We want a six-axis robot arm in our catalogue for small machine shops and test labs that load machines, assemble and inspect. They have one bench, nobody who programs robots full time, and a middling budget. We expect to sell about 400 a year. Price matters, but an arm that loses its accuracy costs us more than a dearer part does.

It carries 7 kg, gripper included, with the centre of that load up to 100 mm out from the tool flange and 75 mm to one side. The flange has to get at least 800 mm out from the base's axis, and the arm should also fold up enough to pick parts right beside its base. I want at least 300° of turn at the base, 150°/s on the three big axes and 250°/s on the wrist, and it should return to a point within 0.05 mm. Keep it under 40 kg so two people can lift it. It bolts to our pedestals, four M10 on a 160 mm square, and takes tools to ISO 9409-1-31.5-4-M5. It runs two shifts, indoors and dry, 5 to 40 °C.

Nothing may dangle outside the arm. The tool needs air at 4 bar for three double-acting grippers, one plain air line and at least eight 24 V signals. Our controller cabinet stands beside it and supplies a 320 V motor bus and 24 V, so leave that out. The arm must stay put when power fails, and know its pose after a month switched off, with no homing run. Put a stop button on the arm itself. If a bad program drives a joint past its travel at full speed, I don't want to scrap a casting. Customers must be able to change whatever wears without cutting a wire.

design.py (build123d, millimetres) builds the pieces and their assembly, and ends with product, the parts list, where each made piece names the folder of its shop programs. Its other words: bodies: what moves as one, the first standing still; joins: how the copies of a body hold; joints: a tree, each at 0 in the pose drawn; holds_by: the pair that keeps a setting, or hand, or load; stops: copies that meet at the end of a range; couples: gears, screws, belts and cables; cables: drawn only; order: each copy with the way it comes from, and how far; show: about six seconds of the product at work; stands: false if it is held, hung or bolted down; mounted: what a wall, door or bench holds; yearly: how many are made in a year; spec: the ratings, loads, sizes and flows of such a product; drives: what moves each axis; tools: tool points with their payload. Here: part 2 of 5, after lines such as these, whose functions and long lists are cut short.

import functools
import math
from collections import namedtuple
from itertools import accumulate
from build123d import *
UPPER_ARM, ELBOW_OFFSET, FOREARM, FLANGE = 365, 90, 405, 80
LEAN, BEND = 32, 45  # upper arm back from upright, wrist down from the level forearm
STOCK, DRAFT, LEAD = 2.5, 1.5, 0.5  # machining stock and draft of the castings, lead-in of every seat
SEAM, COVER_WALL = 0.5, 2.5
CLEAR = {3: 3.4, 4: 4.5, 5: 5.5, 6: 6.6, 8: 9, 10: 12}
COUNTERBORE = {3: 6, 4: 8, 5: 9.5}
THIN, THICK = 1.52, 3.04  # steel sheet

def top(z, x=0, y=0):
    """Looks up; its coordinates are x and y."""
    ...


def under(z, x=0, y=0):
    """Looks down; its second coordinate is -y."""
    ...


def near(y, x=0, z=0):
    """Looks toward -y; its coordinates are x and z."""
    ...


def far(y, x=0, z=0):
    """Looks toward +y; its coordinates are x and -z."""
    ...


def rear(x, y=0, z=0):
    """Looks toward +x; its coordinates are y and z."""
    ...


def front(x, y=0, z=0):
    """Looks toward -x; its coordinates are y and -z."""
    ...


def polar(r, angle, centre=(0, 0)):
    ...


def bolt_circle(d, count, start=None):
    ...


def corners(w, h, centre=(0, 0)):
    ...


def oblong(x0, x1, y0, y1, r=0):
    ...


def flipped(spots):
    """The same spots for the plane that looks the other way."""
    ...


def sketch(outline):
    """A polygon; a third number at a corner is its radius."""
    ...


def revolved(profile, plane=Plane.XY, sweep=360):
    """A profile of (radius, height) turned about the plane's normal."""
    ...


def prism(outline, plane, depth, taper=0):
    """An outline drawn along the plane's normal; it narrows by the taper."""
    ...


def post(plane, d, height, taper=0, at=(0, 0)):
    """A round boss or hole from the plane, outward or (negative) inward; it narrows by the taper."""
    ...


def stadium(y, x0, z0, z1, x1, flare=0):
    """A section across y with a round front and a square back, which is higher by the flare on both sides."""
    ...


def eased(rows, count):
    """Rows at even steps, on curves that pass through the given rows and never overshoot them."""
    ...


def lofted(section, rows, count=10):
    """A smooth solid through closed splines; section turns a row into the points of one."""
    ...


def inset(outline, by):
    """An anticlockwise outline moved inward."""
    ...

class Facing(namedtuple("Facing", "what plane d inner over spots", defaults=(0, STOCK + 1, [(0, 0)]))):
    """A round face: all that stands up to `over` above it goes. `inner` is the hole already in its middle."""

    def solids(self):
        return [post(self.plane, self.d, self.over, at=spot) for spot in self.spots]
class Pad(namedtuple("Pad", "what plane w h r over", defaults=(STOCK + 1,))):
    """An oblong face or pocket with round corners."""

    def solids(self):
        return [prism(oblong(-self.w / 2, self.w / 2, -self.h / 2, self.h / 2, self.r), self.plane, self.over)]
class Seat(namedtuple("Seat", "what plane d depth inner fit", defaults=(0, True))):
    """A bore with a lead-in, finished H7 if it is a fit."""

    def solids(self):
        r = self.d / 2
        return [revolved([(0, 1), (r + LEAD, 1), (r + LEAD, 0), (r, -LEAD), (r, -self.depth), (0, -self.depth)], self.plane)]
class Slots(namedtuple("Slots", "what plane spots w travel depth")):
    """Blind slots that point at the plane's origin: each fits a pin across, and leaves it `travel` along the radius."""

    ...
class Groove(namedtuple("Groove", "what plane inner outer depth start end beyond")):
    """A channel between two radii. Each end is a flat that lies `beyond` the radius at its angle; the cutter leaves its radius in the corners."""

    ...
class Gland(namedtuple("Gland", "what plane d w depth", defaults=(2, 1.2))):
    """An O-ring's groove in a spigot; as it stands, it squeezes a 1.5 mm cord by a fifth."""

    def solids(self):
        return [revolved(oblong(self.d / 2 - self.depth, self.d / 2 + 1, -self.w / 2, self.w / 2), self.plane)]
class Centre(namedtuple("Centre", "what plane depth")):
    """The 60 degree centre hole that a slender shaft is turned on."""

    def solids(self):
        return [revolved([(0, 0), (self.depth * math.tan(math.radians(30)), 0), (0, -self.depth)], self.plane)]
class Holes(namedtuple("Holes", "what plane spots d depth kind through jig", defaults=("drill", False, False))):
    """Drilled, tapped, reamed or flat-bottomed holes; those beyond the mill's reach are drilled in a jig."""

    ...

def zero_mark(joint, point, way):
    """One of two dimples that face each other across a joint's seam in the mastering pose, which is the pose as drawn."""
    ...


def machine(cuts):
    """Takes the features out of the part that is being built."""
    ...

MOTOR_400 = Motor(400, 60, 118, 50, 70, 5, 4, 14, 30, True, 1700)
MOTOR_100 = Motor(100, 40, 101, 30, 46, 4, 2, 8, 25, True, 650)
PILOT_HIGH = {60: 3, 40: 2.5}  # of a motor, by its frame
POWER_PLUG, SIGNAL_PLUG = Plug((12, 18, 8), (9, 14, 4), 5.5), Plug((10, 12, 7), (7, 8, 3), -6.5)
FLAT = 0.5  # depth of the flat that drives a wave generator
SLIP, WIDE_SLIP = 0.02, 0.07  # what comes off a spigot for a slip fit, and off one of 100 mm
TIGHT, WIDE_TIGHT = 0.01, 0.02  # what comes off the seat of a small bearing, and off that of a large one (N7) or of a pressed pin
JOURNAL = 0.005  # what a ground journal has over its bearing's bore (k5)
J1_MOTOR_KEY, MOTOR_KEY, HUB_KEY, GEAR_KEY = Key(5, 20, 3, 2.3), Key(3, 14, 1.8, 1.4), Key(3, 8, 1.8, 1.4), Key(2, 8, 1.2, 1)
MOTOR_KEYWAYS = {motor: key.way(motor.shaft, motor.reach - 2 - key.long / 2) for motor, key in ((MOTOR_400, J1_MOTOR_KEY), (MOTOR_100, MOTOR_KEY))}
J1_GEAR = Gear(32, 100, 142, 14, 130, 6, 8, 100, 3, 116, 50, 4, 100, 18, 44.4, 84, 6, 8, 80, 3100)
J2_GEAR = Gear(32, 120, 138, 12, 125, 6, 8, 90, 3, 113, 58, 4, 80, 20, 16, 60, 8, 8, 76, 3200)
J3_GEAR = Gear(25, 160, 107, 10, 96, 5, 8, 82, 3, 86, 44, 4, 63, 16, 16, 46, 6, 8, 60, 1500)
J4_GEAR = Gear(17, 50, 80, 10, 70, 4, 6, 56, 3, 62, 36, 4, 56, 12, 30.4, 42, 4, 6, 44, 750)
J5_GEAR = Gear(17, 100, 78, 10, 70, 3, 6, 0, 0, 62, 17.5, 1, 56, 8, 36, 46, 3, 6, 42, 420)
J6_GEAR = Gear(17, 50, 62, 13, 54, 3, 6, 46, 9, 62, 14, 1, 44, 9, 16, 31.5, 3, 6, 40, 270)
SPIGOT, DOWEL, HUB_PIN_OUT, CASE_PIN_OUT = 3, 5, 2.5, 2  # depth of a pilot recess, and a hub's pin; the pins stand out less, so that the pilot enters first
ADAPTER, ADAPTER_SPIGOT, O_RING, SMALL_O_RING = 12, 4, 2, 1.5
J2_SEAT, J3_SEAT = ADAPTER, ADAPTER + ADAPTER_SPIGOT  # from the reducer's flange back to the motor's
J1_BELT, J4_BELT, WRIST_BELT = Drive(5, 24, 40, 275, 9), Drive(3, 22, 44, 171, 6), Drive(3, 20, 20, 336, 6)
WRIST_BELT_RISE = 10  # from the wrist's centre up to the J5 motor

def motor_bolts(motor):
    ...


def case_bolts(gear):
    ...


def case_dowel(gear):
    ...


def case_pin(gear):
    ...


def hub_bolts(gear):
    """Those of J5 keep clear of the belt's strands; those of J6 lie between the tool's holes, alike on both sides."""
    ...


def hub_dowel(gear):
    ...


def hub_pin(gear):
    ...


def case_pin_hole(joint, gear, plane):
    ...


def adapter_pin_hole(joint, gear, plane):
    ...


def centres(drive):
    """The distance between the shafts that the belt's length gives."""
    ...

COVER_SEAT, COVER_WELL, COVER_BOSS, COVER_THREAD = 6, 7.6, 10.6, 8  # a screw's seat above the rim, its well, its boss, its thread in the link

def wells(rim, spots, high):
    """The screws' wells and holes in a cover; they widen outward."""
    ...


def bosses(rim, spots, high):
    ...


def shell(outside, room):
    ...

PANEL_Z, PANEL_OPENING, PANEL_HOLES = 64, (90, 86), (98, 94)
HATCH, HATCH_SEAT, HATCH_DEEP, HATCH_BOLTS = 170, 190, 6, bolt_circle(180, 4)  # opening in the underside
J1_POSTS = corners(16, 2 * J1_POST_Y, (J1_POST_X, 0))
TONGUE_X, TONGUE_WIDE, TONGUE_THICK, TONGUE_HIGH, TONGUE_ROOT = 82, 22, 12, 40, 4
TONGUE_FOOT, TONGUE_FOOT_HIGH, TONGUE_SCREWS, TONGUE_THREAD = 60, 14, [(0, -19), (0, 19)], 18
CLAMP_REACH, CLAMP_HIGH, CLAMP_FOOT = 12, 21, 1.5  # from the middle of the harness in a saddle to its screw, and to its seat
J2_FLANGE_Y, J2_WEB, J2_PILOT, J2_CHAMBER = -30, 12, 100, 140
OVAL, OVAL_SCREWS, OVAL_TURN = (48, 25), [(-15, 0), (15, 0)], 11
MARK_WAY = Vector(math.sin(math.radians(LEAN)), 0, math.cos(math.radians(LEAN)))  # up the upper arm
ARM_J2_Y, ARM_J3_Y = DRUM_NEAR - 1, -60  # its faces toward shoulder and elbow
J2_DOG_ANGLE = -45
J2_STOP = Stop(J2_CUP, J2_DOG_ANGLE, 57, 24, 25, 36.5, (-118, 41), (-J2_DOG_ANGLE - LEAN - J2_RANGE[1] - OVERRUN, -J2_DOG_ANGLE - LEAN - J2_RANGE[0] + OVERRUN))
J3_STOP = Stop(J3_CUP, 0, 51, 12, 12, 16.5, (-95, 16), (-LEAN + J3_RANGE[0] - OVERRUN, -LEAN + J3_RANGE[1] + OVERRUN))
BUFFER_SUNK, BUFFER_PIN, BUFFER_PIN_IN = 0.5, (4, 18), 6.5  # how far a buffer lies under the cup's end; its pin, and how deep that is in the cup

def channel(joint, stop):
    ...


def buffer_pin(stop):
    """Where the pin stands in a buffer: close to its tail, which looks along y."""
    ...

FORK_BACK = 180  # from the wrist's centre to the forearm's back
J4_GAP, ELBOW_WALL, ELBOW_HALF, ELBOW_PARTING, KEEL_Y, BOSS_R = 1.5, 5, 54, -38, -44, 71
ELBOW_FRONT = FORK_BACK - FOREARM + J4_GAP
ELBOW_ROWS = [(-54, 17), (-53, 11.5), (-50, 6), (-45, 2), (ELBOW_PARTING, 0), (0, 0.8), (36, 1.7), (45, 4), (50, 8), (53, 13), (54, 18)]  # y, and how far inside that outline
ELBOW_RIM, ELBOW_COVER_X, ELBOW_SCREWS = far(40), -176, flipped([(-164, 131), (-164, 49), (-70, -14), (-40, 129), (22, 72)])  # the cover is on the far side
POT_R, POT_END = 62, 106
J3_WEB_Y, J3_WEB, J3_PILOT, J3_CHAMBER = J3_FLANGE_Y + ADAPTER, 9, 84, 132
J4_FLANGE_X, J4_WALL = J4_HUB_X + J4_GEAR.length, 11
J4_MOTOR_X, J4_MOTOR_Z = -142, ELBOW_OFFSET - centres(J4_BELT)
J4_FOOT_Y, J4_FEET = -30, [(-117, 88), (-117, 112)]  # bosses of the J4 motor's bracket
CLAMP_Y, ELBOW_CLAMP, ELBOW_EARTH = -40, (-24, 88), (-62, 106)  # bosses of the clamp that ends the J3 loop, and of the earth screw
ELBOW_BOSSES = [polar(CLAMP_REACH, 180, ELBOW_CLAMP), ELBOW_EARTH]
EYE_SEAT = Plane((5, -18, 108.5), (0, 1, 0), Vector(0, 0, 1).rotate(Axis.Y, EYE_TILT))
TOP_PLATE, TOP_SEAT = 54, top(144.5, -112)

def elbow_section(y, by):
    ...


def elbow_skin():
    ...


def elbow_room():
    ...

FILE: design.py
ELBOW_CUTS = [
    Pad("seat of the cover", far(ELBOW_RIM.origin.Y, ELBOW_COVER_X + 130, 42), 260, 250, 10, 15),
    Facing("feet of the J4 bracket", far(J4_FOOT_Y), 20, spots=flipped(J4_FEET)),
    Facing("harness clamp and earth", far(CLAMP_Y), 20, spots=flipped(ELBOW_BOSSES)),
    Holes("cover", ELBOW_RIM, ELBOW_SCREWS, 3, COVER_THREAD, "tap", jig=True),
    Holes("J4 bracket", far(J4_FOOT_Y), flipped(J4_FEET), 4, 10, "tap", jig=True),
    Holes("harness clamp and earth", far(CLAMP_Y), flipped(ELBOW_BOSSES), 4, 8, "tap", jig=True),
    Facing("rim of the boss", near(ARM_J3_Y + 1), 2 * BOSS_R + 6, J3_CHAMBER - 4),
    Facing("chamber and web", near(J3_WEB_Y), J3_CHAMBER, J3_PILOT - 2 * STOCK, J3_WEB_Y - ARM_J3_Y),
    Seat("J3 adapter", near(J3_WEB_Y), J3_PILOT, J3_WEB + 1, J3_PILOT - 2 * STOCK),
    Holes("J3 case screws", near(J3_WEB_Y), case_bolts(J3_GEAR), 5, J3_WEB, "tap", True, True),
    adapter_pin_hole("J3", J3_GEAR, near(J3_WEB_Y)),
    zero_mark("J3", Vector(0, ARM_J3_Y + 5, 0) - MARK_WAY * (BOSS_R + 0.3), -MARK_WAY),
    Pad("front", front(ELBOW_FRONT, 0, ELBOW_OFFSET), 124, 124, 10, 5.5),
    Seat("room of the J4 reducer", front(ELBOW_FRONT, 0, ELBOW_OFFSET), J4_GEAR.flange + 2, J4_FLANGE_X - ELBOW_FRONT, 0, False),
    Seat("J4 pilot", front(J4_FLANGE_X, 0, ELBOW_OFFSET), J4_GEAR.pilot, J4_WALL + 1, J4_GEAR.pilot - 2 * STOCK),
    Holes("J4 case screws", front(J4_FLANGE_X, 0, ELBOW_OFFSET), case_bolts(J4_GEAR), 4, J4_WALL, "tap", True, True),
    case_pin_hole("J4", J4_GEAR, front(J4_FLANGE_X, 0, ELBOW_OFFSET)),
    zero_mark("J4", (ELBOW_FRONT + 4, 0, 37.8), (0, 0, -1)),
    Facing("seat of the top plate", TOP_SEAT, TOP_PLATE + 1),
    Facing("seat of the eyebolt", EYE_SEAT, 21),
    Holes("eyebolt", EYE_SEAT, [(0, 0)], 8, 14, "tap", True, True),
]


def make_elbow_housing():
    with BuildPart() as housing:
        add(elbow_skin())
        add(elbow_room(), mode=Mode.SUBTRACT)
        machine(ELBOW_CUTS)
    return housing.part


def elbow_cover_bodies():
    """The far side of the elbow with the pot over the J3 motor: its outside, and the room in it."""
    y, bodies = ELBOW_RIM.origin.Y, []
    for wall, rows in ((0, [(y, 2.5), *ELBOW_ROWS[-4:]]), (COVER_WALL, [(y - 1, 4.9), (44.5, 6.5), (48.5, 10), (50.8, 14.5), (ELBOW_HALF - COVER_WALL, 18.5)])):
        with BuildPart() as body:
            add(lofted(elbow_section, rows, 6))
            add(prism(oblong(ELBOW_COVER_X + SEAM + wall, 100, -180, 100), far(y - 2), 30, 3), mode=Mode.INTERSECT)
            add(revolved([(0, y + 1), (POT_R - wall, y + 1), (POT_R - 2 - wall, POT_END - wall, 15 - wall), (0, POT_END - wall)], far(0)))
            add((bosses if wall else wells)(ELBOW_RIM, ELBOW_SCREWS, 12), mode=Mode.SUBTRACT)
        bodies.append(body.part)
    return bodies


def make_elbow_cover():
    return shell(*elbow_cover_bodies())


# ---------------------------------------------------------------- forearm; its origin is the wrist's centre
CHEEK_R, FORK_FLARE, FORK_HALF, FORK_GAP, FORK_WALL = 52, 2, 43, 33, 6
CROTCH = [(66, -80), (66, -47, 10), (48, -16, 45), (48, 16, 45), (66, 47, 10), (66, 80)]  # clears the wrist at 120 degrees
J4_BACK_WALL, HARNESS_WAY, DRIVER_WINDOW, PLUG_X = 168, 21, 56, 56  # the J4 screws are reached through a window behind the wrist
J5_HUB_Y, J5_CAP_Y, J5_CAP_PILOT, J5_CAP_FLANGE = 32.5, 38.5, J5_GEAR.hub_bore, 56
SUPPORT, SUPPORT_Y = (40, 52, 7), -35  # ball bearing 6808 in the near cheek
WRIST_MOTOR_Y, FORK_EARTH = 28.5, (173, -15)  # the earth screw lies under the far cover
WRIST_MOTOR = polar(centres(WRIST_BELT), WRIST_BELT_RISE)  # the upper one; the lower is turned half round the forearm's axis
PLATE_SCREWS = [(110, 39.5), (161, 39.5)]
FORK_RIM, FORK_SCREWS = near(-FORK_HALF), [(-43.5, 0), (44, 43.5), (44, -43.5), (172.5, 45), (172.5, -45)]
BUTTON_SEAT, BUTTON_PLATE, BUTTON = top(51.5, 90), (42, 50), (-3, 0)
AIR_PORTS = [*((x, y) for y in (-19, 19) for x in (-15, -5, 5)), (15, -19)]
SOCKET_SEAT = under(-51.5, 103)  # the user socket lies flush in the underside
VALVE_X, VALVE_Y, VALVE_HEADS, VALVE_SCREWS = 85, 31, 38.5, [(-8, 0), (8, 0)]
FORK_COVER = [(-FORK_HALF, 2), (-49, 3.2), (-55, 7), (-58, 14)]  # y, and how far inside the fork's outline
FORK_COVER_ROOM = [(1 - FORK_HALF, 4.4), (-48, 5.6), (-53, 8.8), (-55.5, 15)]
BUMP = [(-46, 85, -29, 49), (-58, 96, -16, 48.5), (-72, 110, -2.5, 47.6), (-77, 118, 4, 44)]  # y, front, bottom and top of the bump over a motor's encoder
BUMP_BLEND, BUMP_ROOM = 6, [(-46, 89, -25, 46.5), (-58, 99.7, -12.3, 46), (-71, 112.3, -0.2, 45.2), (-74.5, 118.5, 4.5, 42.5)]


def fork_section(y, by, back):
    return stadium(y, by - CHEEK_R, by - CHEEK_R, CHEEK_R - by, back, FORK_FLARE)


def both_sides(shape):
    """The forearm's two sides are alike when turned half round its axis."""
    return [shape, Rot(180, 0, 0) * shape]


@functools.cache
def fork_skin():
    half = FORK_HALF + STOCK
    with BuildPart() as skin:
        add(Solid.make_loft([fork_section(y, by, FORK_BACK + 4 - by) for y, by in ((-half, 2.2), (0, 0), (half, 2.2))]))
    return skin.part


@functools.cache
def fork_room():
    """The gap between the cheeks, the room behind it, and the window between them."""
    def behind(by):
        low = CHEEK_R - FORK_WALL - 1
        return [(66 + by, -low), (112, -low), (116, -low - 2.5), (J4_BACK_WALL, -low - 2.5, 2), (J4_BACK_WALL, low + 2.5, 2), (116, low + 2.5), (112, low), (66 + by, low), (48 + by, 14, 30), (48 + by, -14, 30)]

    with BuildPart() as room:
        add(prism(behind(14), near(75), 150))
        add(prism([(x - 8, z * 0.93, *r) if x < 100 else (100, z * 0.93) for x, z, *r in behind(14) if x < 115], near(FORK_GAP), 2 * FORK_GAP))
        add(post(rear(50), 2 * FORK_HALF, PLUG_X - 50 + 5), mode=Mode.SUBTRACT)
        add(post(rear(35), DRIVER_WINDOW, 45))
        add(prism([(-75, -80), *CROTCH, (-75, 80)], near(FORK_GAP), 2 * FORK_GAP))
        add(post(far(J5_HUB_Y - STOCK), J5_GEAR.hub + 2, 6), mode=Mode.SUBTRACT)
        for x0, x1 in ((104, 116.5), (155.5, 172)):
            add(both_sides(prism(oblong(x0, x1, 33, 52, 2), near(WRIST_MOTOR_Y + STOCK), 15)), mode=Mode.SUBTRACT)
        add(prism(oblong(55, VALVE_X + 15, -13, 13, 5), near(FORK_HALF + STOCK), FORK_HALF + 2 * STOCK - VALVE_Y), mode=Mode.SUBTRACT)
        add(post(front(J4_BACK_WALL + 1), 49, 2.5), mode=Mode.SUBTRACT)
    return room.part


def side_cuts(turn, spots):
    """What both sides of the fork have; the far side is the near one turned half round."""
    def turned(plane):
        return Plane(Rot(turn, 0, 0) * plane.location)

    return [
        Pad("side", turned(near(-FORK_HALF, 65)), 256, 124, 10),
        Pad("seat of a motor plate", turned(near(-WRIST_MOTOR_Y, 134.8, -38)), 67.4, 18.8, 3.2, FORK_HALF - WRIST_MOTOR_Y),
        Pad("way of a motor as its belt is tensioned", turned(near(13 - WRIST_MOTOR_Y, WRIST_MOTOR[0], -38)), MOTOR_100.side + 2.4, 18.8, 3.2, 13),
        Pad("seat of the J4 hub screws", turned(near(0.5, J4_BACK_WALL - 6.5)), 13, 63, 6.4, 26),
        Holes("motor plate", turned(near(-WRIST_MOTOR_Y)), flipped(PLATE_SCREWS), 4, 9, "tap"),
        Holes("cover", turned(FORK_RIM), spots, 3, COVER_THREAD, "tap"),
    ]


FORK_CUTS = [
    *side_cuts(0, FORK_SCREWS),
    Seat("support bearing", FORK_RIM, SUPPORT[1] - WIDE_TIGHT, FORK_HALF + SUPPORT_Y),
    Facing("way of the trunnion", near(1 - FORK_GAP), SUPPORT[1] - 4),
    Pad("seat of the valves", near(VALVE_Y, VALVE_X - 1), 36, 38, 10),
    *side_cuts(180, FORK_SCREWS),
    Seat("flange of the J5 cap", far(FORK_HALF), J5_CAP_FLANGE + 1, FORK_HALF - J5_CAP_Y, 0, False),
    Seat("J5 cap", far(J5_CAP_Y), J5_CAP_PILOT, J5_CAP_Y - J5_HUB_Y + STOCK + 1),
    Holes("J5 hub screws", far(J5_CAP_Y), hub_bolts(J5_GEAR), CLEAR[3], J5_CAP_Y - J5_HUB_Y + STOCK, through=True),
    Holes("J5 dowel", far(J5_CAP_Y), hub_dowel(J5_GEAR), hub_pin(J5_GEAR) + SLIP, J5_CAP_Y - J5_HUB_Y + STOCK, "ream", True),
    Holes("earth", far(FORK_HALF), [FORK_EARTH], 4, 8, "tap"),
    Holes("heads of the valve screws", far(FORK_HALF, VALVE_X), VALVE_SCREWS, COUNTERBORE[4], FORK_HALF - VALVE_HEADS, "flat"),
    Holes("valve screws", far(VALVE_HEADS, VALVE_X), VALVE_SCREWS, CLEAR[4], VALVE_HEADS - VALVE_Y, through=True),
    Pad("back", rear(FORK_BACK), 104, 124, 10, 4.5),
    Seat("J4 hub", rear(FORK_BACK), J4_GEAR.hub, SPIGOT),
    Seat("way of the harness", rear(FORK_BACK - SPIGOT), HARNESS_WAY, FORK_BACK - J4_BACK_WALL, 0, False),
    Holes("J4 hub screws", rear(FORK_BACK - SPIGOT), hub_bolts(J4_GEAR), CLEAR[4], FORK_BACK - J4_BACK_WALL - 1, through=True),
    Holes("J4 dowel", rear(FORK_BACK - SPIGOT), hub_dowel(J4_GEAR), hub_pin(J4_GEAR) - WIDE_TIGHT, FORK_BACK - J4_BACK_WALL - 1, "ream", True),
    Pad("face for the J5 hub", front(J5_GEAR.hub / 2 + 2, J5_HUB_Y - 10), 20, 84, 9.9, J5_GEAR.hub + 4),
    Pad("seat of the button plate", BUTTON_SEAT, BUTTON_PLATE[0] + 1, BUTTON_PLATE[1] + 1, 5),
    Holes("stop button", BUTTON_SEAT, [BUTTON], 16, 7, "tap", True),
    Holes("air ports", BUTTON_SEAT, AIR_PORTS, 5, 13, "tap", True),
    Facing("seat of the user socket", SOCKET_SEAT, 22),
    Holes("user socket", SOCKET_SEAT, [(0, 0)], 16, 7, "tap", True),
    zero_mark("J4", (FORK_BACK - 4, 0, -CHEEK_R - FORK_FLARE), (0, 0, -1)),
    zero_mark("J5", (2, FORK_GAP + 4, 1.8 - CHEEK_R), (0, 0, -1)),
]


def make_forearm():
    with BuildPart() as fork:
        add(fork_skin())
        add(fork_room(), mode=Mode.SUBTRACT)
        machine(FORK_CUTS)
    return fork.part


def forearm_cover_bodies():
    """The near cover's outside, and the room in it; the far cover is the same piece."""
    bodies = []
    for wall, rows, bump in ((0, FORK_COVER, BUMP), (COVER_WALL, FORK_COVER_ROOM, BUMP_ROOM)):
        with BuildPart() as body:
            add(Solid.make_loft([fork_section(y, by, FORK_BACK + 5) for y, by in eased(rows, 6)]))
            add(Solid.make_loft([stadium(*row, FORK_BACK + 3) for row in eased(bump, 7)]))
            if not wall:
                fillet([edge for edge in body.edges(Select.NEW) if edge.center().X < FORK_BACK], BUMP_BLEND)
            add(prism(oblong(-100, FORK_BACK - wall, -100, 100), FORK_RIM.offset(-2), 40, DRAFT), mode=Mode.INTERSECT)
            add((bosses if wall else wells)(FORK_RIM, FORK_SCREWS, 28), mode=Mode.SUBTRACT)
        bodies.append(body.part)
    return bodies


def make_forearm_cover():
    return shell(*forearm_cover_bodies())


# ---------------------------------------------------------------- wrist housing; the flange is toward -x
WRIST_R, WRIST_HALF, NECK_R, NECK_END = 45, 31.5, 31.3, -57
J5_FLANGE_Y = J5_HUB_Y - J5_GEAR.length
SLEEVE, SLEEVE_FLANGE, TRUNNION_BOLTS = 24, 4, bolt_circle(31, 4)  # both bevel shafts run in sleeves
BEVEL_BACK, COLLAR = 20, 1  # from the wrist's centre to a bevel gear's back
SLEEVE_BOLTS, J6_SLEEVE_X = bolt_circle(33, 2), NECK_END + J6_GEAR.back + SLEEVE_FLANGE
NECK_BLEND, PLUMB = 5, Vector(-math.sin(math.radians(BEND)), 0, -math.cos(math.radians(BEND)))


@functools.cache
def wrist_skin():
    half = WRIST_HALF + STOCK
    with BuildPart() as skin:
        add(revolved([(0, -42), (WRIST_R - 0.6, -42), (WRIST_R + 0.4, 0), (WRIST_R - 0.6, 42), (0, 42)], far(0)))
        add(revolved([(0, 0), (NECK_R, 0), (NECK_R - 0.3, STOCK - NECK_END - 0.5), (0, STOCK - NECK_END + 1)], front(0)))
        fillet(skin.edges().filter_by(GeomType.BSPLINE), NECK_BLEND)
        Box(200, 2 * half, 200, mode=Mode.INTERSECT)
    return skin.part


@functools.cache
def wrist_room():
    bore, seat = SLEEVE / 2 - STOCK, J5_GEAR.flange / 2 - STOCK
    with BuildPart() as room:
        add(revolved([(0, -55), (bore, -55), (bore, -22), (WRIST_R - 7, -22, 4), (WRIST_R - 7, 5, 4), (24, 5), (24, J5_FLANGE_Y + STOCK), (seat, J5_FLANGE_Y + STOCK), (seat, 60), (0, 60)], far(0)))
        add(post(front(-BEVEL_BACK - 2), SLEEVE + 10, 25), mode=Mode.SUBTRACT)
        add(revolved([(0, 0), (bore, 0), (bore, 46.5), (J6_GEAR.pilot / 2 - STOCK, 46.5), (J6_GEAR.pilot / 2 - STOCK, 85), (0, 85)], front(0)))
    return room.part


WRIST_CUTS = [
    Facing("far side", far(WRIST_HALF), 2 * (WRIST_R + NECK_BLEND) + 4, J5_GEAR.flange - 2 * STOCK),
    Seat("J5 reducer", far(WRIST_HALF), J5_GEAR.flange, WRIST_HALF - J5_FLANGE_Y, 48),
    Holes("J5 case screws", far(J5_FLANGE_Y), case_bolts(J5_GEAR), 3, 7, "tap", jig=True),
    case_pin_hole("J5", J5_GEAR, far(J5_FLANGE_Y)),
    Facing("near side", near(-WRIST_HALF), 2 * (WRIST_R + NECK_BLEND) + 4, SLEEVE - 2 * STOCK),
    Seat("trunnion", near(-WRIST_HALF), SLEEVE, 11, SLEEVE - 2 * STOCK),
    Holes("trunnion screws", near(-WRIST_HALF), TRUNNION_BOLTS, 3, 9.5, "tap", True),
    Facing("end of the neck", front(NECK_END), 2 * NECK_R + 4, J6_GEAR.pilot - 2 * STOCK),
    Seat("J6 reducer", front(NECK_END), J6_GEAR.pilot, J6_GEAR.back + SLEEVE_FLANGE, SLEEVE - 2 * STOCK),
    Seat("J6 sleeve", front(J6_SLEEVE_X), SLEEVE, 23, SLEEVE - 2 * STOCK),
    Holes("J6 case screws", front(NECK_END), case_bolts(J6_GEAR), 3, 7.5, "tap"),
    Holes("J6 sleeve screws", front(J6_SLEEVE_X), SLEEVE_BOLTS, 3, 5.5, "tap", jig=True),
    case_pin_hole("J6", J6_GEAR, front(NECK_END)),
    zero_mark("J5", Vector(0, WRIST_HALF - 3.5, 0) + PLUMB * (WRIST_R - 0.3), PLUMB),
    zero_mark("J6", (NECK_END + 3, NECK_R - 0.3, 0), (0, 1, 0)),  # the tool's dowel hole stands in line with it
]


def make_wrist_housing():
    with BuildPart() as housing:
        add(wrist_skin())
        add(wrist_room(), mode=Mode.SUBTRACT)
        machine(WRIST_CUTS)
    return housing.part


# ---------------------------------------------------------------- turned pieces; each profile is radius and z, anticlockwise
SHAFT, SHAFT_COLLAR, BEVEL_BORE = 8, 10.5, 6
BEARING, BEARING_FLANGE = (SHAFT, 16, 5), (18, 1.1)  # flanged ball bearing F688
PULLEY_FLANGE, PULLEY_BOSS = 2, 1.5
WRIST_TEETH_Y = 44  # where the teeth of the wrist's pulleys begin
SHAFT_END = 53
WAVE_WEB = 3  # the floor of a wave generator's bore, which a screw draws onto the shaft's end
# The outer faces of the two bearings of each wrist shaft, from the wrist's centre
J5_BEARINGS = (25.5, WRIST_TEETH_Y - PULLEY_BOSS)
CROSS_BEARINGS = (BEVEL_BACK + COLLAR, WRIST_TEETH_Y - PULLEY_BOSS)
J6_BEARINGS = (BEVEL_BACK + COLLAR, 48.5)
END_FLOAT, J6_WAVE_FROM = 0.1, 49  # a sleeve is this much shorter than the room between its bearings' flanges; the J6 wave generator stays off the bearing
J5_SHAFT_FROM, BEVEL_SHAFT_FROM, J6_SHAFT_TO = J5_FLANGE_Y + WAVE_WEB, 9, 56
SUNK = 3.5  # depth of an M3 screw's head
TRUNNION_HEADS, FLANGE_HEADS = 38, FLANGE - SUNK
O_RING_STEP, O_RING_WIDE, MOTOR_RING_STEP, MOTOR_RING_WIDE, MOTOR_RECESS = 1.55, 2.8, 1.15, 2.1, 80
Tube = namedtuple("Tube", "outside bore flange thick length")
J1_TUBE, J4_TUBE = Tube(30, 25, 38, 2, 93), Tube(21.5, 18, 34, 1.5, 76)
Hollow = namedtuple("Hollow", "outside bore start end")  # the input shaft of a hollow reducer
J1_HOLLOW, J4_HOLLOW = Hollow(44, 34, 1.1, 83), Hollow(30, 23, -35, 33)
TOOL_PILOT, TOOL_RECESS, TOOL_CIRCLE, TOOL_THREAD, TOOL_DOWEL = 40, 20, 31.5, 5, 5  # ISO 9409-1-31.5-4-M5
TOOL_BACK, TOOL_SPIGOT = J6_GEAR.length - NECK_END, 6


def turned(profile, cuts=()):
    with BuildPart() as piece:
        with BuildSketch(Plane.XZ):
            Polygon(*profile, align=None)
        revolve(axis=Axis.Z)
        machine(cuts)
    return piece.part


def mouths(d, z0, z1, lead=LEAD):
    """A bore from z1 down to z0, with a lead-in at each end."""
    return [(d / 2 + lead, z1), (d / 2, z1 - lead), (d / 2, z0 + lead), (d / 2 + lead, z0)]


def ring_profile(bore, outside, width, z=0):
    return [(bore / 2, z), (outside / 2, z), (outside / 2, z + width), (bore / 2, z + width)]


def adapter_profile(gear, web_bore, seat):
    """Carries the motor on the reducer; an O-ring lies in the step round the pilot of each. The long J2 motor sits in a recess."""
    rim, spigot, pilot, bore = gear.flange / 2 - 0.5, (web_bore - WIDE_SLIP) / 2, gear.pilot / 2, MOTOR_400.pilot / 2
    back, floor, step, wide = -ADAPTER - ADAPTER_SPIGOT, -gear.back - 0.5, O_RING_STEP, O_RING_WIDE
    recess = [(MOTOR_RECESS / 2, -seat), (MOTOR_RECESS / 2, back + LEAD), (MOTOR_RECESS / 2 + LEAD, back)] * (-seat > back)
    return [(bore + MOTOR_RING_WIDE, -seat), *recess, (spigot - LEAD, back), (spigot, back + LEAD), (spigot, -ADAPTER), (rim - LEAD, -ADAPTER), (rim, LEAD - ADAPTER), (rim, -LEAD), (rim - LEAD, 0),
            (pilot + wide, 0), (pilot + wide, -step), (pilot + 0.3, -step), (pilot, -step - 0.3), (pilot, floor), (bore, floor),
            (bore, MOTOR_RING_STEP + 0.3 - seat), (bore + 0.3, MOTOR_RING_STEP - seat), (bore + MOTOR_RING_WIDE, MOTOR_RING_STEP - seat)]


def adapter_cuts(gear, seat):
    floor = -gear.back - 0.5
    return [
        Holes("case screws", top(0), case_bolts(gear), CLEAR[gear.screw], ADAPTER, through=True),
        Holes("case dowel", top(0), case_dowel(gear), case_pin(gear) - WIDE_TIGHT, ADAPTER, "ream", True),
        Holes("motor screws", top(floor), motor_bolts(MOTOR_400), MOTOR_400.screw, seat + floor, "tap", True),
    ]


J2_ADAPTER, J2_ADAPTER_CUTS = adapter_profile(J2_GEAR, J2_PILOT, J2_SEAT), adapter_cuts(J2_GEAR, J2_SEAT)
J3_ADAPTER, J3_ADAPTER_CUTS = adapter_profile(J3_GEAR, J3_PILOT, J3_SEAT), adapter_cuts(J3_GEAR, J3_SEAT)


def make_j2_adapter():
    return turned(J2_ADAPTER, J2_ADAPTER_CUTS)

def make_j3_adapter():
    return turned(J3_ADAPTER, J3_ADAPTER_CUTS)


def sleeve_profile(spigot, flange, shoulder, bearings):
    """A spigot and a flange round one straight bore. A flanged bearing slips into each end, and retaining compound holds it without preload."""
    z0, z1, r = bearings[0] + BEARING_FLANGE[1], bearings[1] - BEARING_FLANGE[1] - END_FLOAT, (spigot - SLIP) / 2
    return [(r - LEAD, z0), (r, z0 + LEAD), (r, shoulder), (flange / 2 - LEAD, shoulder), (flange / 2, shoulder + LEAD), (flange / 2, z1 - LEAD), (flange / 2 - LEAD, z1), *mouths(BEARING[1] + SLIP, z0, z1, 0.3)]


J5_CAP = sleeve_profile(J5_CAP_PILOT, J5_CAP_FLANGE, J5_CAP_Y, J5_BEARINGS)
TRUNNION = sleeve_profile(SLEEVE, SUPPORT[0] - SLIP, WRIST_HALF, CROSS_BEARINGS)
J6_SLEEVE = sleeve_profile(SLEEVE, J6_GEAR.pilot - 0.4, -J6_SLEEVE_X, J6_BEARINGS)
SLEEVE_END, J6_SLEEVE_END = (bearings[1] - BEARING_FLANGE[1] - END_FLOAT for bearings in (J5_BEARINGS, J6_BEARINGS))
# O-rings on three spigots and two reducer cases, and the bearings' seals, keep the grease in the wrist.
CAP_GLAND, TRUNNION_GLAND, TOOL_GLAND = Gland("O-ring", top(29.5), J5_CAP_PILOT), Gland("O-ring", top(26), SLEEVE), Gland("O-ring", top(TOOL_BACK - 3), J6_GEAR.hub_bore)
J6_GLAND, J5_FACE_RING = Gland("O-ring", top(-4), J6_GEAR.pilot, 1.3, 0.8), 56
J5_CAP_CUTS = [
    CAP_GLAND,
    Holes("J5 hub screws", top(SLEEVE_END), hub_bolts(J5_GEAR), CLEAR[3], SLEEVE_END - J5_CAP_Y, through=True),
    Holes("J5 dowel", top(SLEEVE_END), hub_dowel(J5_GEAR), hub_pin(J5_GEAR) - WIDE_TIGHT, SLEEVE_END - J5_CAP_Y, "ream", True),
]
TRUNNION_CUTS = [
    TRUNNION_GLAND,
    Holes("screws", top(SLEEVE_END), TRUNNION_BOLTS, CLEAR[3], SLEEVE_END - WRIST_HALF, through=True),
    Holes("heads of the screws", top(SLEEVE_END), TRUNNION_BOLTS, COUNTERBORE[3], SLEEVE_END - TRUNNION_HEADS, "flat"),
]
J6_SLEEVE_CUTS = [Holes("screws", top(J6_SLEEVE_END), SLEEVE_BOLTS, CLEAR[3], J6_SLEEVE_END + J6_SLEEVE_X, through=True)]


def make_j5_bearing_cap():
    return turned(J5_CAP, J5_CAP_CUTS)


def make_trunnion():
    return turned(TRUNNION, TRUNNION_CUTS)


def make_j6_sleeve():
    return turned(J6_SLEEVE, J6_SLEEVE_CUTS)


def journals(bearings):
    """From and to of a shaft's two ground seats."""
    return [(bearings[0] - COLLAR, bearings[0] + BEARING[2]), (bearings[1] - BEARING[2], bearings[1])]


def shaft_profile(d, start, bearings, end):
    """A stub of diameter d, a journal on each side of a collar, and a slip-fit end. Each bearing is pressed up to the collar by its inner ring."""
    stub, journal, tail, collar = (d - SLIP) / 2, (SHAFT + JOURNAL) / 2, (SHAFT - SLIP) / 2, SHAFT_COLLAR / 2
    (z0, z1), (z2, z3) = journals(bearings)
    step = [(journal - 0.3, z0)] * (d < SHAFT)
    return [(0, start), (stub - LEAD, start), (stub, start + LEAD), (stub, z0), *step, (journal, z0 + 0.3), (journal, z1), (collar, z1), (collar, z2), (journal, z2),
            (journal, z3 - 0.3), (tail, z3), (tail, end - LEAD), (tail - LEAD, end), (0, end)]


def flat(d, z0, z1):
    return Pad("flat", rear(d / 2 - FLAT, 0, (z0 + z1) / 2), 18, z1 - z0, 2.4, 1)


J5_SHAFT = shaft_profile(SHAFT, J5_SHAFT_FROM, J5_BEARINGS, SHAFT_END)
CROSS_SHAFT = shaft_profile(BEVEL_BORE, BEVEL_SHAFT_FROM, CROSS_BEARINGS, SHAFT_END)
J6_SHAFT = shaft_profile(BEVEL_BORE, BEVEL_SHAFT_FROM, J6_BEARINGS, J6_SHAFT_TO)
PULLEY_KEYWAY, BEVEL_KEYWAY = HUB_KEY.way(SHAFT, SHAFT_END - 1.5 - HUB_KEY.long / 2), GEAR_KEY.way(BEVEL_BORE, (BEVEL_SHAFT_FROM + BEVEL_BACK) / 2)
HOLLOW_KEYWAYS = {J1_HOLLOW: HUB_KEY.way(J1_HOLLOW.outside, J1_HOLLOW.end - 6.5), J4_HOLLOW: HUB_KEY.way(J4_HOLLOW.outside, J4_HOLLOW.start + 5)}
SHAFT_CENTRE = Centre("tailstock", top(SHAFT_END), 1.8)
J5_SHAFT_CUTS = [Holes("wave generator", under(J5_SHAFT_FROM), [(0, 0)], 3, 8, "tap"), flat(SHAFT, J5_SHAFT_FROM - 1, J5_SHAFT_FROM + 7), PULLEY_KEYWAY, SHAFT_CENTRE]
CROSS_SHAFT_CUTS = [BEVEL_KEYWAY, PULLEY_KEYWAY, SHAFT_CENTRE]
J6_SHAFT_CUTS = [Holes("wave generator", top(J6_SHAFT_TO), [(0, 0)], 3, 8, "tap"), BEVEL_KEYWAY, flat(SHAFT, J6_BEARINGS[1], J6_SHAFT_TO + 1)]


def make_j5_shaft():
    return turned(J5_SHAFT, J5_SHAFT_CUTS)


def make_cross_shaft():
    return turned(CROSS_SHAFT, CROSS_SHAFT_CUTS)


def make_j6_shaft():
    return turned(J6_SHAFT, J6_SHAFT_CUTS)


def tube_profile(tube):
    """Keeps the harness off a reducer's fast input shaft."""
    r = tube.outside / 2
    return [(tube.flange / 2, 0), (tube.flange / 2, tube.thick), (r, tube.thick), (r, tube.length - LEAD), (r - LEAD, tube.length), *mouths(tube.bore, 0, tube.length)]


def make_j1_cable_tube():
    return turned(tube_profile(J1_TUBE))


def make_j4_cable_tube():
    return turned(tube_profile(J4_TUBE))


TOOL_STUB = (J6_GEAR.hub_bore - SLIP) / 2
TOOL_FLANGE = [(0, TOOL_BACK - TOOL_SPIGOT), (TOOL_STUB - LEAD, TOOL_BACK - TOOL_SPIGOT), (TOOL_STUB, TOOL_BACK - TOOL_SPIGOT + LEAD), (TOOL_STUB, TOOL_BACK), ((TOOL_PILOT - SLIP) / 2, TOOL_BACK),
               ((TOOL_PILOT - SLIP) / 2, FLANGE - LEAD), (TOOL_PILOT / 2 - LEAD, FLANGE), (TOOL_RECESS / 2 + LEAD, FLANGE), (TOOL_RECESS / 2, FLANGE - LEAD), (TOOL_RECESS / 2, FLANGE - 5), (0, FLANGE - 5)]
TOOL_FLANGE_CUTS = [
    TOOL_GLAND,
    Holes("tool screws", top(FLANGE), bolt_circle(TOOL_CIRCLE, 4), TOOL_THREAD, FLANGE - TOOL_BACK, "tap", True),
    Holes("tool dowel", top(FLANGE), [(TOOL_CIRCLE / 2, 0)], TOOL_DOWEL, FLANGE - TOOL_BACK, "ream", True),
    Holes("hub screws", top(FLANGE), hub_bolts(J6_GEAR), CLEAR[3], FLANGE - TOOL_BACK, through=True),
    Holes("heads of the hub screws", top(FLANGE), hub_bolts(J6_GEAR), COUNTERBORE[3], FLANGE - FLANGE_HEADS, "flat"),
]


def make_tool_flange():
    return turned(TOOL_FLANGE, TOOL_FLANGE_CUTS)


# ---------------------------------------------------------------- end stops; a dog's or buffer's origin is on the joint's axis, and its middle along x
TONGUE_HOLES = Holes("screws", under(0), TONGUE_SCREWS, CLEAR[8], TONGUE_FOOT_HIGH, through=True)
DOG_PIN_IN, DOG_PIN_OUT = 10, 8  # two hardened pins take each dog's shear: so deep in the dog, and in the reducer's case
DOG_PIN_PLAY, DOG_PIN_TRAVEL = 0.07, 1  # of a pin's free end: across its hole or slot, and along the slot
# The J2 dog is a short block on the end of the case, so that the blow lands 14 mm over its sole.
J2_DOG_Z, J2_DOG_INNER, J2_DOG_R, J2_DOG_HIGH, J2_DOG_SEAT, J2_DOG_PIN, J2_DOG_THREAD = J2_GEAR.length - J2_GEAR.clear, 44, 50, 26, 19, 6, 13
J2_DOG_SCREWS, J2_DOG_PINS = ([polar(J2_DOG_R, -angle), polar(J2_DOG_R, angle)] for angle in (7, 16.5))
J2_DOG_CUTS = [
    Pad("seat of the screws", top(J2_DOG_SEAT, J2_DOG_R), 32, 23, 6.4, J2_DOG_HIGH - J2_DOG_SEAT),
    Holes("screws", under(0), J2_DOG_SCREWS, CLEAR[6], J2_DOG_SEAT, through=True),
    Holes("pins", under(0), J2_DOG_PINS, J2_DOG_PIN - WIDE_TIGHT, DOG_PIN_IN, "ream"),
]
# The J3 dog is a tooth on a ring that fits round the case and lies under all eight of its screws. Its pins are pressed into the case's flange, and bear on the flanks of two radial slots.
J3_DOG_OUTSIDE, J3_DOG_SEAT, J3_DOG_PIN, J3_DOG_PINS = 106, 24.5, 5, [polar(J3_GEAR.circle / 2, angle) for angle in (-45, 45)]
J3_CASE_END, J3_TOOTH_INNER = J3_GEAR.length - J3_GEAR.clear - J3_GEAR.thick, J3_GEAR.hub / 2 + 2.5
J3_TOOTH_FROM, J3_DOG_HIGH, J3_DOG_BORE = J3_CASE_END + 0.5, J3_CASE_END + 13, J3_GEAR.body + WIDE_SLIP
J3_DOG = [(J3_DOG_OUTSIDE / 2, 0), (J3_DOG_OUTSIDE / 2, J3_DOG_HIGH - LEAD), (J3_DOG_OUTSIDE / 2 - LEAD, J3_DOG_HIGH), (J3_TOOTH_INNER + LEAD, J3_DOG_HIGH), (J3_TOOTH_INNER, J3_DOG_HIGH - LEAD),
          (J3_TOOTH_INNER, J3_TOOTH_FROM), (J3_DOG_BORE / 2, J3_TOOTH_FROM), (J3_DOG_BORE / 2, LEAD), (J3_DOG_BORE / 2 + LEAD, 0)]
J3_DOG_CUTS = [
    Groove("round the tooth", top(J3_DOG_HIGH), J3_TOOTH_INNER - 8, J3_DOG_OUTSIDE / 2 + 7, J3_DOG_HIGH - J3_CASE_END, J3_STOP.turn, 360 - J3_STOP.turn, J3_STOP.buffer / 2),
    Groove("seat of the screws", top(J3_CASE_END), J3_GEAR.body / 2 - 8, J3_DOG_OUTSIDE / 2 + 7, J3_CASE_END - J3_DOG_SEAT, 180 / J3_GEAR.count, 360 - 180 / J3_GEAR.count, 5),
    Holes("case screws", under(0), case_bolts(J3_GEAR), CLEAR[J3_GEAR.screw], J3_DOG_SEAT, through=True),
    Slots("pins", under(0), J3_DOG_PINS, J3_DOG_PIN + DOG_PIN_PLAY, DOG_PIN_TRAVEL, DOG_PIN_IN + 1),
]


def tongue_outlines():
    """The tongue seen along the base's radius, and its foot seen from above."""
    foot, half, step = TONGUE_FOOT / 2, TONGUE_THICK / 2, TONGUE_FOOT_HIGH
    side = [(foot, 0), (foot, step), (half, step, TONGUE_ROOT), (half, TONGUE_HIGH, 1)]
    with BuildSketch(mode=Mode.PRIVATE) as sole:
        SlotOverall(TONGUE_FOOT, TONGUE_WIDE, 90)
    return rear(-TONGUE_WIDE / 2).location * sketch(side + [(-y, *rest) for y, *rest in side[::-1]]), sole.face()


def make_j1_stop_tongue():
    side, sole = tongue_outlines()
    with BuildPart() as tongue:
        extrude(side, TONGUE_WIDE, (1, 0, 0))
        extrude(sole, TONGUE_HIGH, (0, 0, 1), mode=Mode.INTERSECT)
        machine([TONGUE_HOLES])
    return tongue.part


def j2_dog_outline():
    """Each end lies flat on a buffer's nose."""
    with BuildSketch(mode=Mode.PRIVATE) as block:
        Circle(J2_STOP.outer)
        Circle(J2_DOG_INNER, mode=Mode.SUBTRACT)
        for side in (-1, 1):
            split(bisect_by=Plane((0, 0, 0), z_dir=(*polar(1, side * (J2_STOP.turn - 90)), 0)).offset(J2_STOP.buffer / 2))
        fillet(block.vertices().filter_by(lambda corner: abs(corner.Y) > 1), 0.5)
    return block.face()


def make_j2_stop_dog():
    with BuildPart() as dog:
        extrude(j2_dog_outline(), J2_DOG_HIGH, (0, 0, 1))
        machine(J2_DOG_CUTS)
    return dog.part


def make_j3_stop_dog():
    return turned(J3_DOG, J3_DOG_CUTS)


def buffer_hole(stop):
    return Holes("pin", top(stop.thick), [buffer_pin(stop)], BUFFER_PIN[0] - 0.1, stop.thick, through=True)


def buffer_outline(stop):
    """Its tail fills the channel's end, and its nose is parallel to that; it bulges outward."""
    with BuildSketch(mode=Mode.PRIVATE) as outline:
        add(channel("", stop)._replace(start=-60, end=0).outline())
        Circle(stop.outer, mode=Mode.INTERSECT)
        split(bisect_by=far(-stop.buffer / 2))
        fillet(outline.vertices().group_by(Axis.Y)[0], 0.5)
    return outline.face()


def stop_buffer(stop):
    with BuildPart() as pad:
        extrude(buffer_outline(stop), stop.thick, (0, 0, 1))
        machine([buffer_hole(stop)])
    return pad.part


def make_j2_buffer():
    return stop_buffer(J2_STOP)


def make_j3_buffer():
    return stop_buffer(J3_STOP)


# ---------------------------------------------------------------- HTD pulleys; the teeth stand on the one flange, at z = 0
# For each pitch: how far the tips lie under the pitch line, a groove's width, and how far its centre lies under the tips
HTD = {5: (0.57, 3.175, 0.57), 3: (0.38, 1.984, 0.29)}


class Pulley(namedtuple("Pulley", "drive teeth bore key screw screw_length boss play", defaults=(0, 2))):
    @property
    def tip(self):
        return round(self.teeth * self.drive.pitch / math.tau - HTD[self.drive.pitch][0], 2)

    @property
    def face(self):
        return self.drive.width + self.play

    @property
    def profile(self):
        rim, end = math.ceil(self.tip + 2), self.face + self.boss
        boss = [(SHAFT_COLLAR / 2, self.face), (SHAFT_COLLAR / 2, end)] * bool(self.boss)
        return [(rim, -PULLEY_FLANGE), (rim, 0), (self.tip, 0), (self.tip, self.face - 0.3), (self.tip - 0.3, self.face), *boss, *mouths(self.bore, -PULLEY_FLANGE, end, 0.3)]

    @property
    def groove_radius(self):
        return self.tip - HTD[self.drive.pitch][2]

    @property
    def set_screw(self):
        return Holes("set screw", front(-self.tip, 0, self.face / 2), [(0, 0)], self.screw, self.tip - self.bore / 2, "tap", True, True)

    def screw_place(self):
        return front(-(self.bore - SLIP) / 2 - self.screw_length, 0, self.face / 2).location


J1_SMALL, J1_LARGE = Pulley(J1_BELT, J1_BELT.small, MOTOR_400.shaft, J1_MOTOR_KEY, 4, 8), Pulley(J1_BELT, J1_BELT.large, J1_HOLLOW.outside, HUB_KEY, 4, 6)
J4_SMALL, J4_LARGE = Pulley(J4_BELT, J4_BELT.small, MOTOR_100.shaft, MOTOR_KEY, 3, 4), Pulley(J4_BELT, J4_BELT.large, J4_HOLLOW.outside, HUB_KEY, 3, 4)
WRIST_PULLEY = Pulley(WRIST_BELT, WRIST_BELT.small, SHAFT, HUB_KEY, 3, 4, PULLEY_BOSS, 1)


def pulley(size):
    with BuildPart() as wheel:
        add(turned(size.profile, [size.set_screw]))
        with BuildSketch() as grooves:
            with PolarLocations(size.groove_radius + 0.5, size.teeth, 180 / size.teeth):
                SlotCenterToCenter(1, HTD[size.drive.pitch][1])
        extrude(grooves.sketch, size.face + 1, mode=Mode.SUBTRACT)
        add(size.key.broached(size.bore, -PULLEY_FLANGE, size.face + size.boss), mode=Mode.SUBTRACT)
    return wheel.part


def make_j1_motor_pulley():
    return pulley(J1_SMALL)


def make_j1_reducer_pulley():
    return pulley(J1_LARGE)


def make_j4_motor_pulley():
    return pulley(J4_SMALL)


def make_j4_reducer_pulley():
    return pulley(J4_LARGE)


def make_wrist_pulley():
    return pulley(WRIST_PULLEY)


def belt(large, small):
    # The belt's back, from the large pulley at the origin to the small one along x; its teeth are not drawn
    span = centres(large.drive)
    slope = math.degrees(math.acos((large.tip - small.tip) / span))
    with BuildPart() as band:
        with BuildSketch(Plane.XY.offset(large.play / 2)) as loop:
            for out, mode in ((0.35 * large.drive.pitch, Mode.ADD), (0, Mode.SUBTRACT)):
                a, b = [polar(large.tip + out, turn) for turn in (slope, 180, -slope)], [polar(small.tip + out, turn, (span, 0)) for turn in (-slope, 0, slope)]
                with BuildLine():
                    ThreePointArc(*a)
                    Line(a[2], b[0])
                    ThreePointArc(*b)
                    Line(b[2], a[0])
                make_face(mode=mode)
        extrude(loop.sketch, large.drive.width, dir=(0, 0, 1))
    return band.part


# ---------------------------------------------------------------- sheet pieces, drawn flat on z = 0
SLOT, SLOT_TRAVEL = 0.1, 3  # play of a motor's pilot; the travel of the slots that tension a belt
J1_MOTOR_X = -centres(J1_BELT)
PANEL_SIZE, BOARD, BOARD_Z, BOARD_HOLES, STANDOFF = (108, 104), (86, 30, 1.6), 25.5, (72, 22), 12
HOLDER_X, HOLDER_PEGS = -24, [(2.75, 6), (49.23, -6)]  # AA cell holder, Keystone 2460
CELL, CELL_START, CELL_AXIS = (14.5, 50.5), 0.75, 8.25  # diameter and length; where it begins in its holder, and how high it lies over the board
Socket = namedtuple("Socket", "at flange holes shell out inside")  # round connectors whose square flange lies behind the panel, so that they stay on the harness
MOTOR_SOCKET, USER_SOCKET, SOCKET_FLANGE = Socket((18.5, -16.5), 51, 39.7, 40, 20, 19), Socket((-28, -4), 32, 24, 22, 14, 17), 3
AIR_INLETS, EARTH = [(-36.5, -32), (-15.5, -32)], (0, 18)
STANDOFFS = corners(*BOARD_HOLES, (0, BOARD_Z))
SOCKET_SCREWS = [spot for socket in (MOTOR_SOCKET, USER_SOCKET) for spot in corners(socket.holes, socket.holes, socket.at)]
PANEL_CUTS = [
    Holes("air inlets", top(THICK), AIR_INLETS, 16, THICK, "tap", True, True),
    Holes("earth", top(THICK), [EARTH], 5, THICK, "tap", True, True),
    Holes("standoffs", top(THICK), STANDOFFS, 4.2, THICK, "drill", True, True),
]


def holes(spots, d):
    """Round faces, for the holes in a plate or for its outline."""
    return [Pos(*spot) * Face(Wire.make_circle(d / 2)) for spot in spots]


def plate(outline, openings, thick, cuts=()):
    with BuildPart() as sheet:
        with BuildSketch() as blank:
            add(outline)
            if openings:
                add(openings, mode=Mode.SUBTRACT)
        extrude(blank.sketch, thick)
        machine(cuts)
    return sheet.part


def slots(spots, screw, turn=0):
    with BuildSketch(mode=Mode.PRIVATE) as shape:
        with Locations(*spots):
            SlotCenterToCenter(SLOT_TRAVEL, CLEAR[screw], turn)
    return shape.faces()


def motor_holes(motor):
    return holes([(0, 0)], motor.pilot + 2 * SLOT) + holes(motor_bolts(motor), CLEAR[motor.screw])


def make_connector_panel():
    w, h = PANEL_SIZE
    openings = holes(corners(*PANEL_HOLES), CLEAR[4]) + holes(SOCKET_SCREWS, CLEAR[3]) + [hole for socket in (MOTOR_SOCKET, USER_SOCKET) for hole in holes([socket.at], socket.shell + 0.5)]
    return plate(sketch(oblong(-w / 2, w / 2, -h / 2, h / 2, 5)), openings, THICK, PANEL_CUTS)


def make_bottom_plate():
    return plate(holes([(0, 0)], HATCH_SEAT - 1), holes(HATCH_BOLTS, CLEAR[4]), THIN)


def make_j1_motor_plate():
    outline = sketch([(-32, -19, 8), (-28, -32, 8), (-8, -55, 5), (32, -55, 5), (32, 55, 5), (-8, 55, 5), (-28, 32, 8), (-32, 19, 8)])
    return plate(outline, motor_holes(MOTOR_400) + slots([(x - J1_MOTOR_X, y) for x, y in J1_POSTS], 5), THICK)


WRIST_PLATE_SLOTS = [(x - WRIST_MOTOR[0], WRIST_MOTOR[1] - z) for x, z in PLATE_SCREWS]


def make_wrist_motor_plate():
    """Only an ear reaches to the rear screw, so that the plate can slide back to tension the belt."""
    outline = sketch([(-32.5, -21.3, 3.5), (31.3, -21.3, 3.5), (31.3, -8, 3.5), (22, -8, 2), (22, 21, 3.5), (-32.5, 21, 3.5)])
    return plate(outline, motor_holes(MOTOR_100) + slots(WRIST_PLATE_SLOTS, 4, -WRIST_BELT_RISE), THICK)


# The J4 motor's bracket: its foot is bent down at x = J4_FOOT_Y
BRACKET_END, BRACKET_HALF, BRACKET_RADIUS, BRACKET_FOOT = 22, 21, THICK, (7, 43, -66)
BRACKET_SLOTS = [(J4_MOTOR_Z - z, J4_MOTOR_X - x) for x, z in J4_FEET]


def make_j4_motor_bracket():
    t, r, (start, end, tip) = THICK, BRACKET_RADIUS, BRACKET_FOOT
    with BuildPart() as bracket:
        add(prism([(BRACKET_END, t), (J4_FOOT_Y, t, r + t), (J4_FOOT_Y, -end), (J4_FOOT_Y + t, -end), (J4_FOOT_Y + t, 0, r), (BRACKET_END, 0)], near(BRACKET_HALF), BRACKET_HALF - tip))
        add(prism([(BRACKET_HALF, 10), (-BRACKET_HALF, 10), (-BRACKET_HALF, -start, 2), (tip, -start, 4), (tip, -end, 4), (BRACKET_HALF, -end, 4)], rear(J4_FOOT_Y - 1), 60), mode=Mode.INTERSECT)
        extrude(motor_holes(MOTOR_100), t, mode=Mode.SUBTRACT)
        extrude([rear(J4_FOOT_Y).location * slot for slot in slots(BRACKET_SLOTS, 4)], t, mode=Mode.SUBTRACT)
    return bracket.part


def make_oval_plate():
    with BuildSketch() as outline:
        SlotOverall(*OVAL)
    return plate(outline.sketch, holes(OVAL_SCREWS, CLEAR[4]), THIN)


def make_top_plate():
    return plate(holes([(0, 0)], TOP_PLATE), [], THIN)


def make_button_plate():
    w, h = BUTTON_PLATE
    return plate(sketch(oblong(-w / 2, w / 2, -h / 2, h / 2, 5)), holes([BUTTON], 16.3) + holes(AIR_PORTS, CLEAR[5]), THIN)


def make_battery_board():
    w, h, t = BOARD
    return plate(sketch(oblong(-w / 2, w / 2, -h / 2, h / 2)), holes(corners(*BOARD_HOLES), 3.2) + holes([(HOLDER_X + x, y) for x, y in HOLDER_PEGS], 2.64), t)


# ---------------------------------------------------------------- bought motors and reducers
CUP, RUN, RACE = 0.8, 0.2, 1.5  # wall of a flexspline, gap round what turns, radial depth of the crossed rollers' race
MOTOR_THREAD, MOTOR_FLANGE, ENCODER = 10, 8, 30
J2_SADDLE = 39  # the angle of the harness clamp on the J2 reducer's flange
J2_LOOP_R = 62.5
J2_SADDLE_SCREW = polar(CLAMP_REACH, J2_SADDLE + 90, polar(J2_LOOP_R, J2_SADDLE))
J6_DOWEL, J6_DOWEL_IN = 8, 5  # it enters the tool's dowel hole from behind


def d_flat(d, z0, z1, gap=0):
    return prism(oblong(d / 2 - FLAT + gap, d / 2 + 1, -d / 2, d / 2), top(z0), z1 - z0)


def socket_face(motor, plug):
    """Both sockets lie side by side on the encoder's housing, at the end that a cover lays open."""
    return rear(motor.side / 2, plug.aside, ENCODER / 2 - motor.length)


def plug_nose(plug, plane, tight=0):
    """One clipped corner keys it."""
    w, h, deep = plug.nose
    return prism(inset([(-w / 2, -h / 2), (w / 2, -h / 2), (w / 2, h / 2 - 2.5), (w / 2 - 2.5, h / 2), (-w / 2, h / 2)], tight), plane.offset(-deep), deep)


@functools.cache
def keyed_plug(plug):
    w, h, high = plug.body
    with BuildPart() as body:
        add(prism(oblong(-w / 2, w / 2, -h / 2, h / 2, 1), top(0), high))
        add(plug_nose(plug, top(0)))
    return body.part


@functools.cache
def motor_case(motor):
    """Flange, stator and brake are square with clipped corners; the encoder is round."""
    side, square = motor.side, motor.length - ENCODER
    with BuildPart() as case:
        Box(side, side, square, align=(Align.CENTER, Align.CENTER, Align.MAX))
        add(revolved([(0, 0), (0.65 * side, 0), (0.65 * side, -MOTOR_THREAD - 2), (0.58 * side, -MOTOR_THREAD - 2), (0.58 * side, 22 - square), (0.62 * side, 22 - square), (0.62 * side, -square), (0, -square)]), mode=Mode.INTERSECT)
        add(revolved([(0, -square), (0.45 * side, -square), (0.45 * side, -motor.length, 3), (0, -motor.length)]))
        add(post(top(0), motor.pilot - SLIP, PILOT_HIGH[side]))
        add(prism(oblong(-12, 12, -10, 10, 2), rear(0, 0, ENCODER / 2 - motor.length), side / 2))
        add([plug_nose(plug, socket_face(motor, plug), WIDE_TIGHT) for plug in (POWER_PLUG, SIGNAL_PLUG)], mode=Mode.SUBTRACT)
        add(rotor_shape(motor, RUN), mode=Mode.SUBTRACT)
        add([post(top(0), motor.screw if motor.tapped else CLEAR[motor.screw], -MOTOR_THREAD, at=spot) for spot in motor_bolts(motor)], mode=Mode.SUBTRACT)
        if not motor.tapped:
            add([post(top(-MOTOR_FLANGE), 2 * motor.screw, -square, at=spot) for spot in motor_bolts(motor)], mode=Mode.SUBTRACT)
    return case.part


def rotor_shape(motor, gap):
    r, core, back = (motor.shaft - SLIP) / 2 + gap, motor.side / 4 + gap, ENCODER + 24 - motor.length - gap
    return revolved([(0, back), (core, back), (core, gap - 14), (r, gap - 14), (r, motor.reach - LEAD), (r - LEAD, motor.reach), (0, motor.reach)])


@functools.cache
def motor_rotor(motor):
    with BuildPart() as rotor:
        add(rotor_shape(motor, 0))
        add(MOTOR_KEYWAYS[motor].solids() if motor in MOTOR_KEYWAYS else d_flat(motor.shaft, 5, motor.reach), mode=Mode.SUBTRACT)
        if motor.shaft > SHAFT:
            add(post(top(motor.reach), 5, -12), mode=Mode.SUBTRACT)
    return rotor.part


def pin_hole(plane, at, d, depth, play=SLIP):
    """A slip fit with a lead-in; with negative play, a press fit."""
    r = (d + play) / 2
    return revolved([(0, 0), (r + 0.3, 0), (r, -0.3), (r, -depth), (0, -depth)], plane.shift_origin(plane.from_local_coords(at)))


def at_j2_dog(spots):
    """The dog's holes as they lie on the reducer's case."""
    return [polar(y, J2_DOG_ANGLE + 90, polar(x, J2_DOG_ANGLE)) for x, y in spots]


def reducer_case(gear):
    """The circular spline and the outer ring of the crossed-roller bearing."""
    end, race, ring, seat = gear.length - gear.clear, gear.length - gear.hub_thick, gear.cavity / 2 + CUP + 2 * RUN, gear.hub / 2 + RUN
    pilot = [((gear.pilot - SLIP) / 2, -gear.back), ((gear.pilot - SLIP) / 2, 0)] * bool(gear.back)
    body = [(gear.body / 2, gear.thick), (gear.body / 2, end)] * (gear.body < gear.flange)
    with BuildPart() as case:
        add(revolved([(ring, -gear.back), *pilot, ((gear.flange - SLIP) / 2, 0), ((gear.flange - SLIP) / 2, gear.thick - 1), (gear.flange / 2 - 1, gear.thick), *body, (seat, end),
                      (seat, race + 2.5 + RUN), (seat + RACE, race + 2.5 + RUN), (seat + RACE, race - RUN), (ring, race - RUN)]))
        add([post(top(0), CLEAR[gear.screw], gear.thick, at=spot) for spot in case_bolts(gear)], mode=Mode.SUBTRACT)
        add(pin_hole(under(0), case_dowel(gear)[0], case_pin(gear), CASE_PIN_OUT + 1), mode=Mode.SUBTRACT)
        if gear in (J1_GEAR, J4_GEAR):
            add(turned(ring_profile((J1_TUBE if gear is J1_GEAR else J4_HOLLOW).outside + 2 * RUN, 2 * ring + 2, gear.back + 1, -gear.back)))
        if gear is J1_GEAR:
            add(post(top(-gear.back), J1_TUBE.flange + 2 * RUN, J1_TUBE.thick), mode=Mode.SUBTRACT)
        if gear is J2_GEAR:
            add(post(top(gear.thick), 4, -9, at=J2_SADDLE_SCREW), mode=Mode.SUBTRACT)
            add([post(top(end), 6, -J2_DOG_THREAD, at=spot) for spot in at_j2_dog(J2_DOG_SCREWS)], mode=Mode.SUBTRACT)
            add([pin_hole(top(end), spot, J2_DOG_PIN, DOG_PIN_OUT + 1, DOG_PIN_PLAY) for spot in at_j2_dog(J2_DOG_PINS)], mode=Mode.SUBTRACT)
        if gear is J3_GEAR:
            add([pin_hole(top(gear.thick), spot, J3_DOG_PIN, DOG_PIN_OUT, -WIDE_TIGHT) for spot in J3_DOG_PINS], mode=Mode.SUBTRACT)
        if gear is J5_GEAR:
            add(turned(ring_profile(J5_FACE_RING, J5_FACE_RING + 2 * MOTOR_RING_WIDE, MOTOR_RING_STEP)), mode=Mode.SUBTRACT)
        if gear is J6_GEAR:
            machine([J6_GLAND])
            add([post(top(end), COUNTERBORE[3], -SUNK, at=spot) for spot in case_bolts(gear)], mode=Mode.SUBTRACT)
    return case.part


def cup_start(gear):
    return 1 + RUN if gear in (J1_GEAR, J4_GEAR) else 1 - gear.back


def hub_thread(gear):
    return min(gear.hub_thick - 2, 2.5 * gear.hub_screw) if gear.hub_screw > 3 else gear.hub_thick
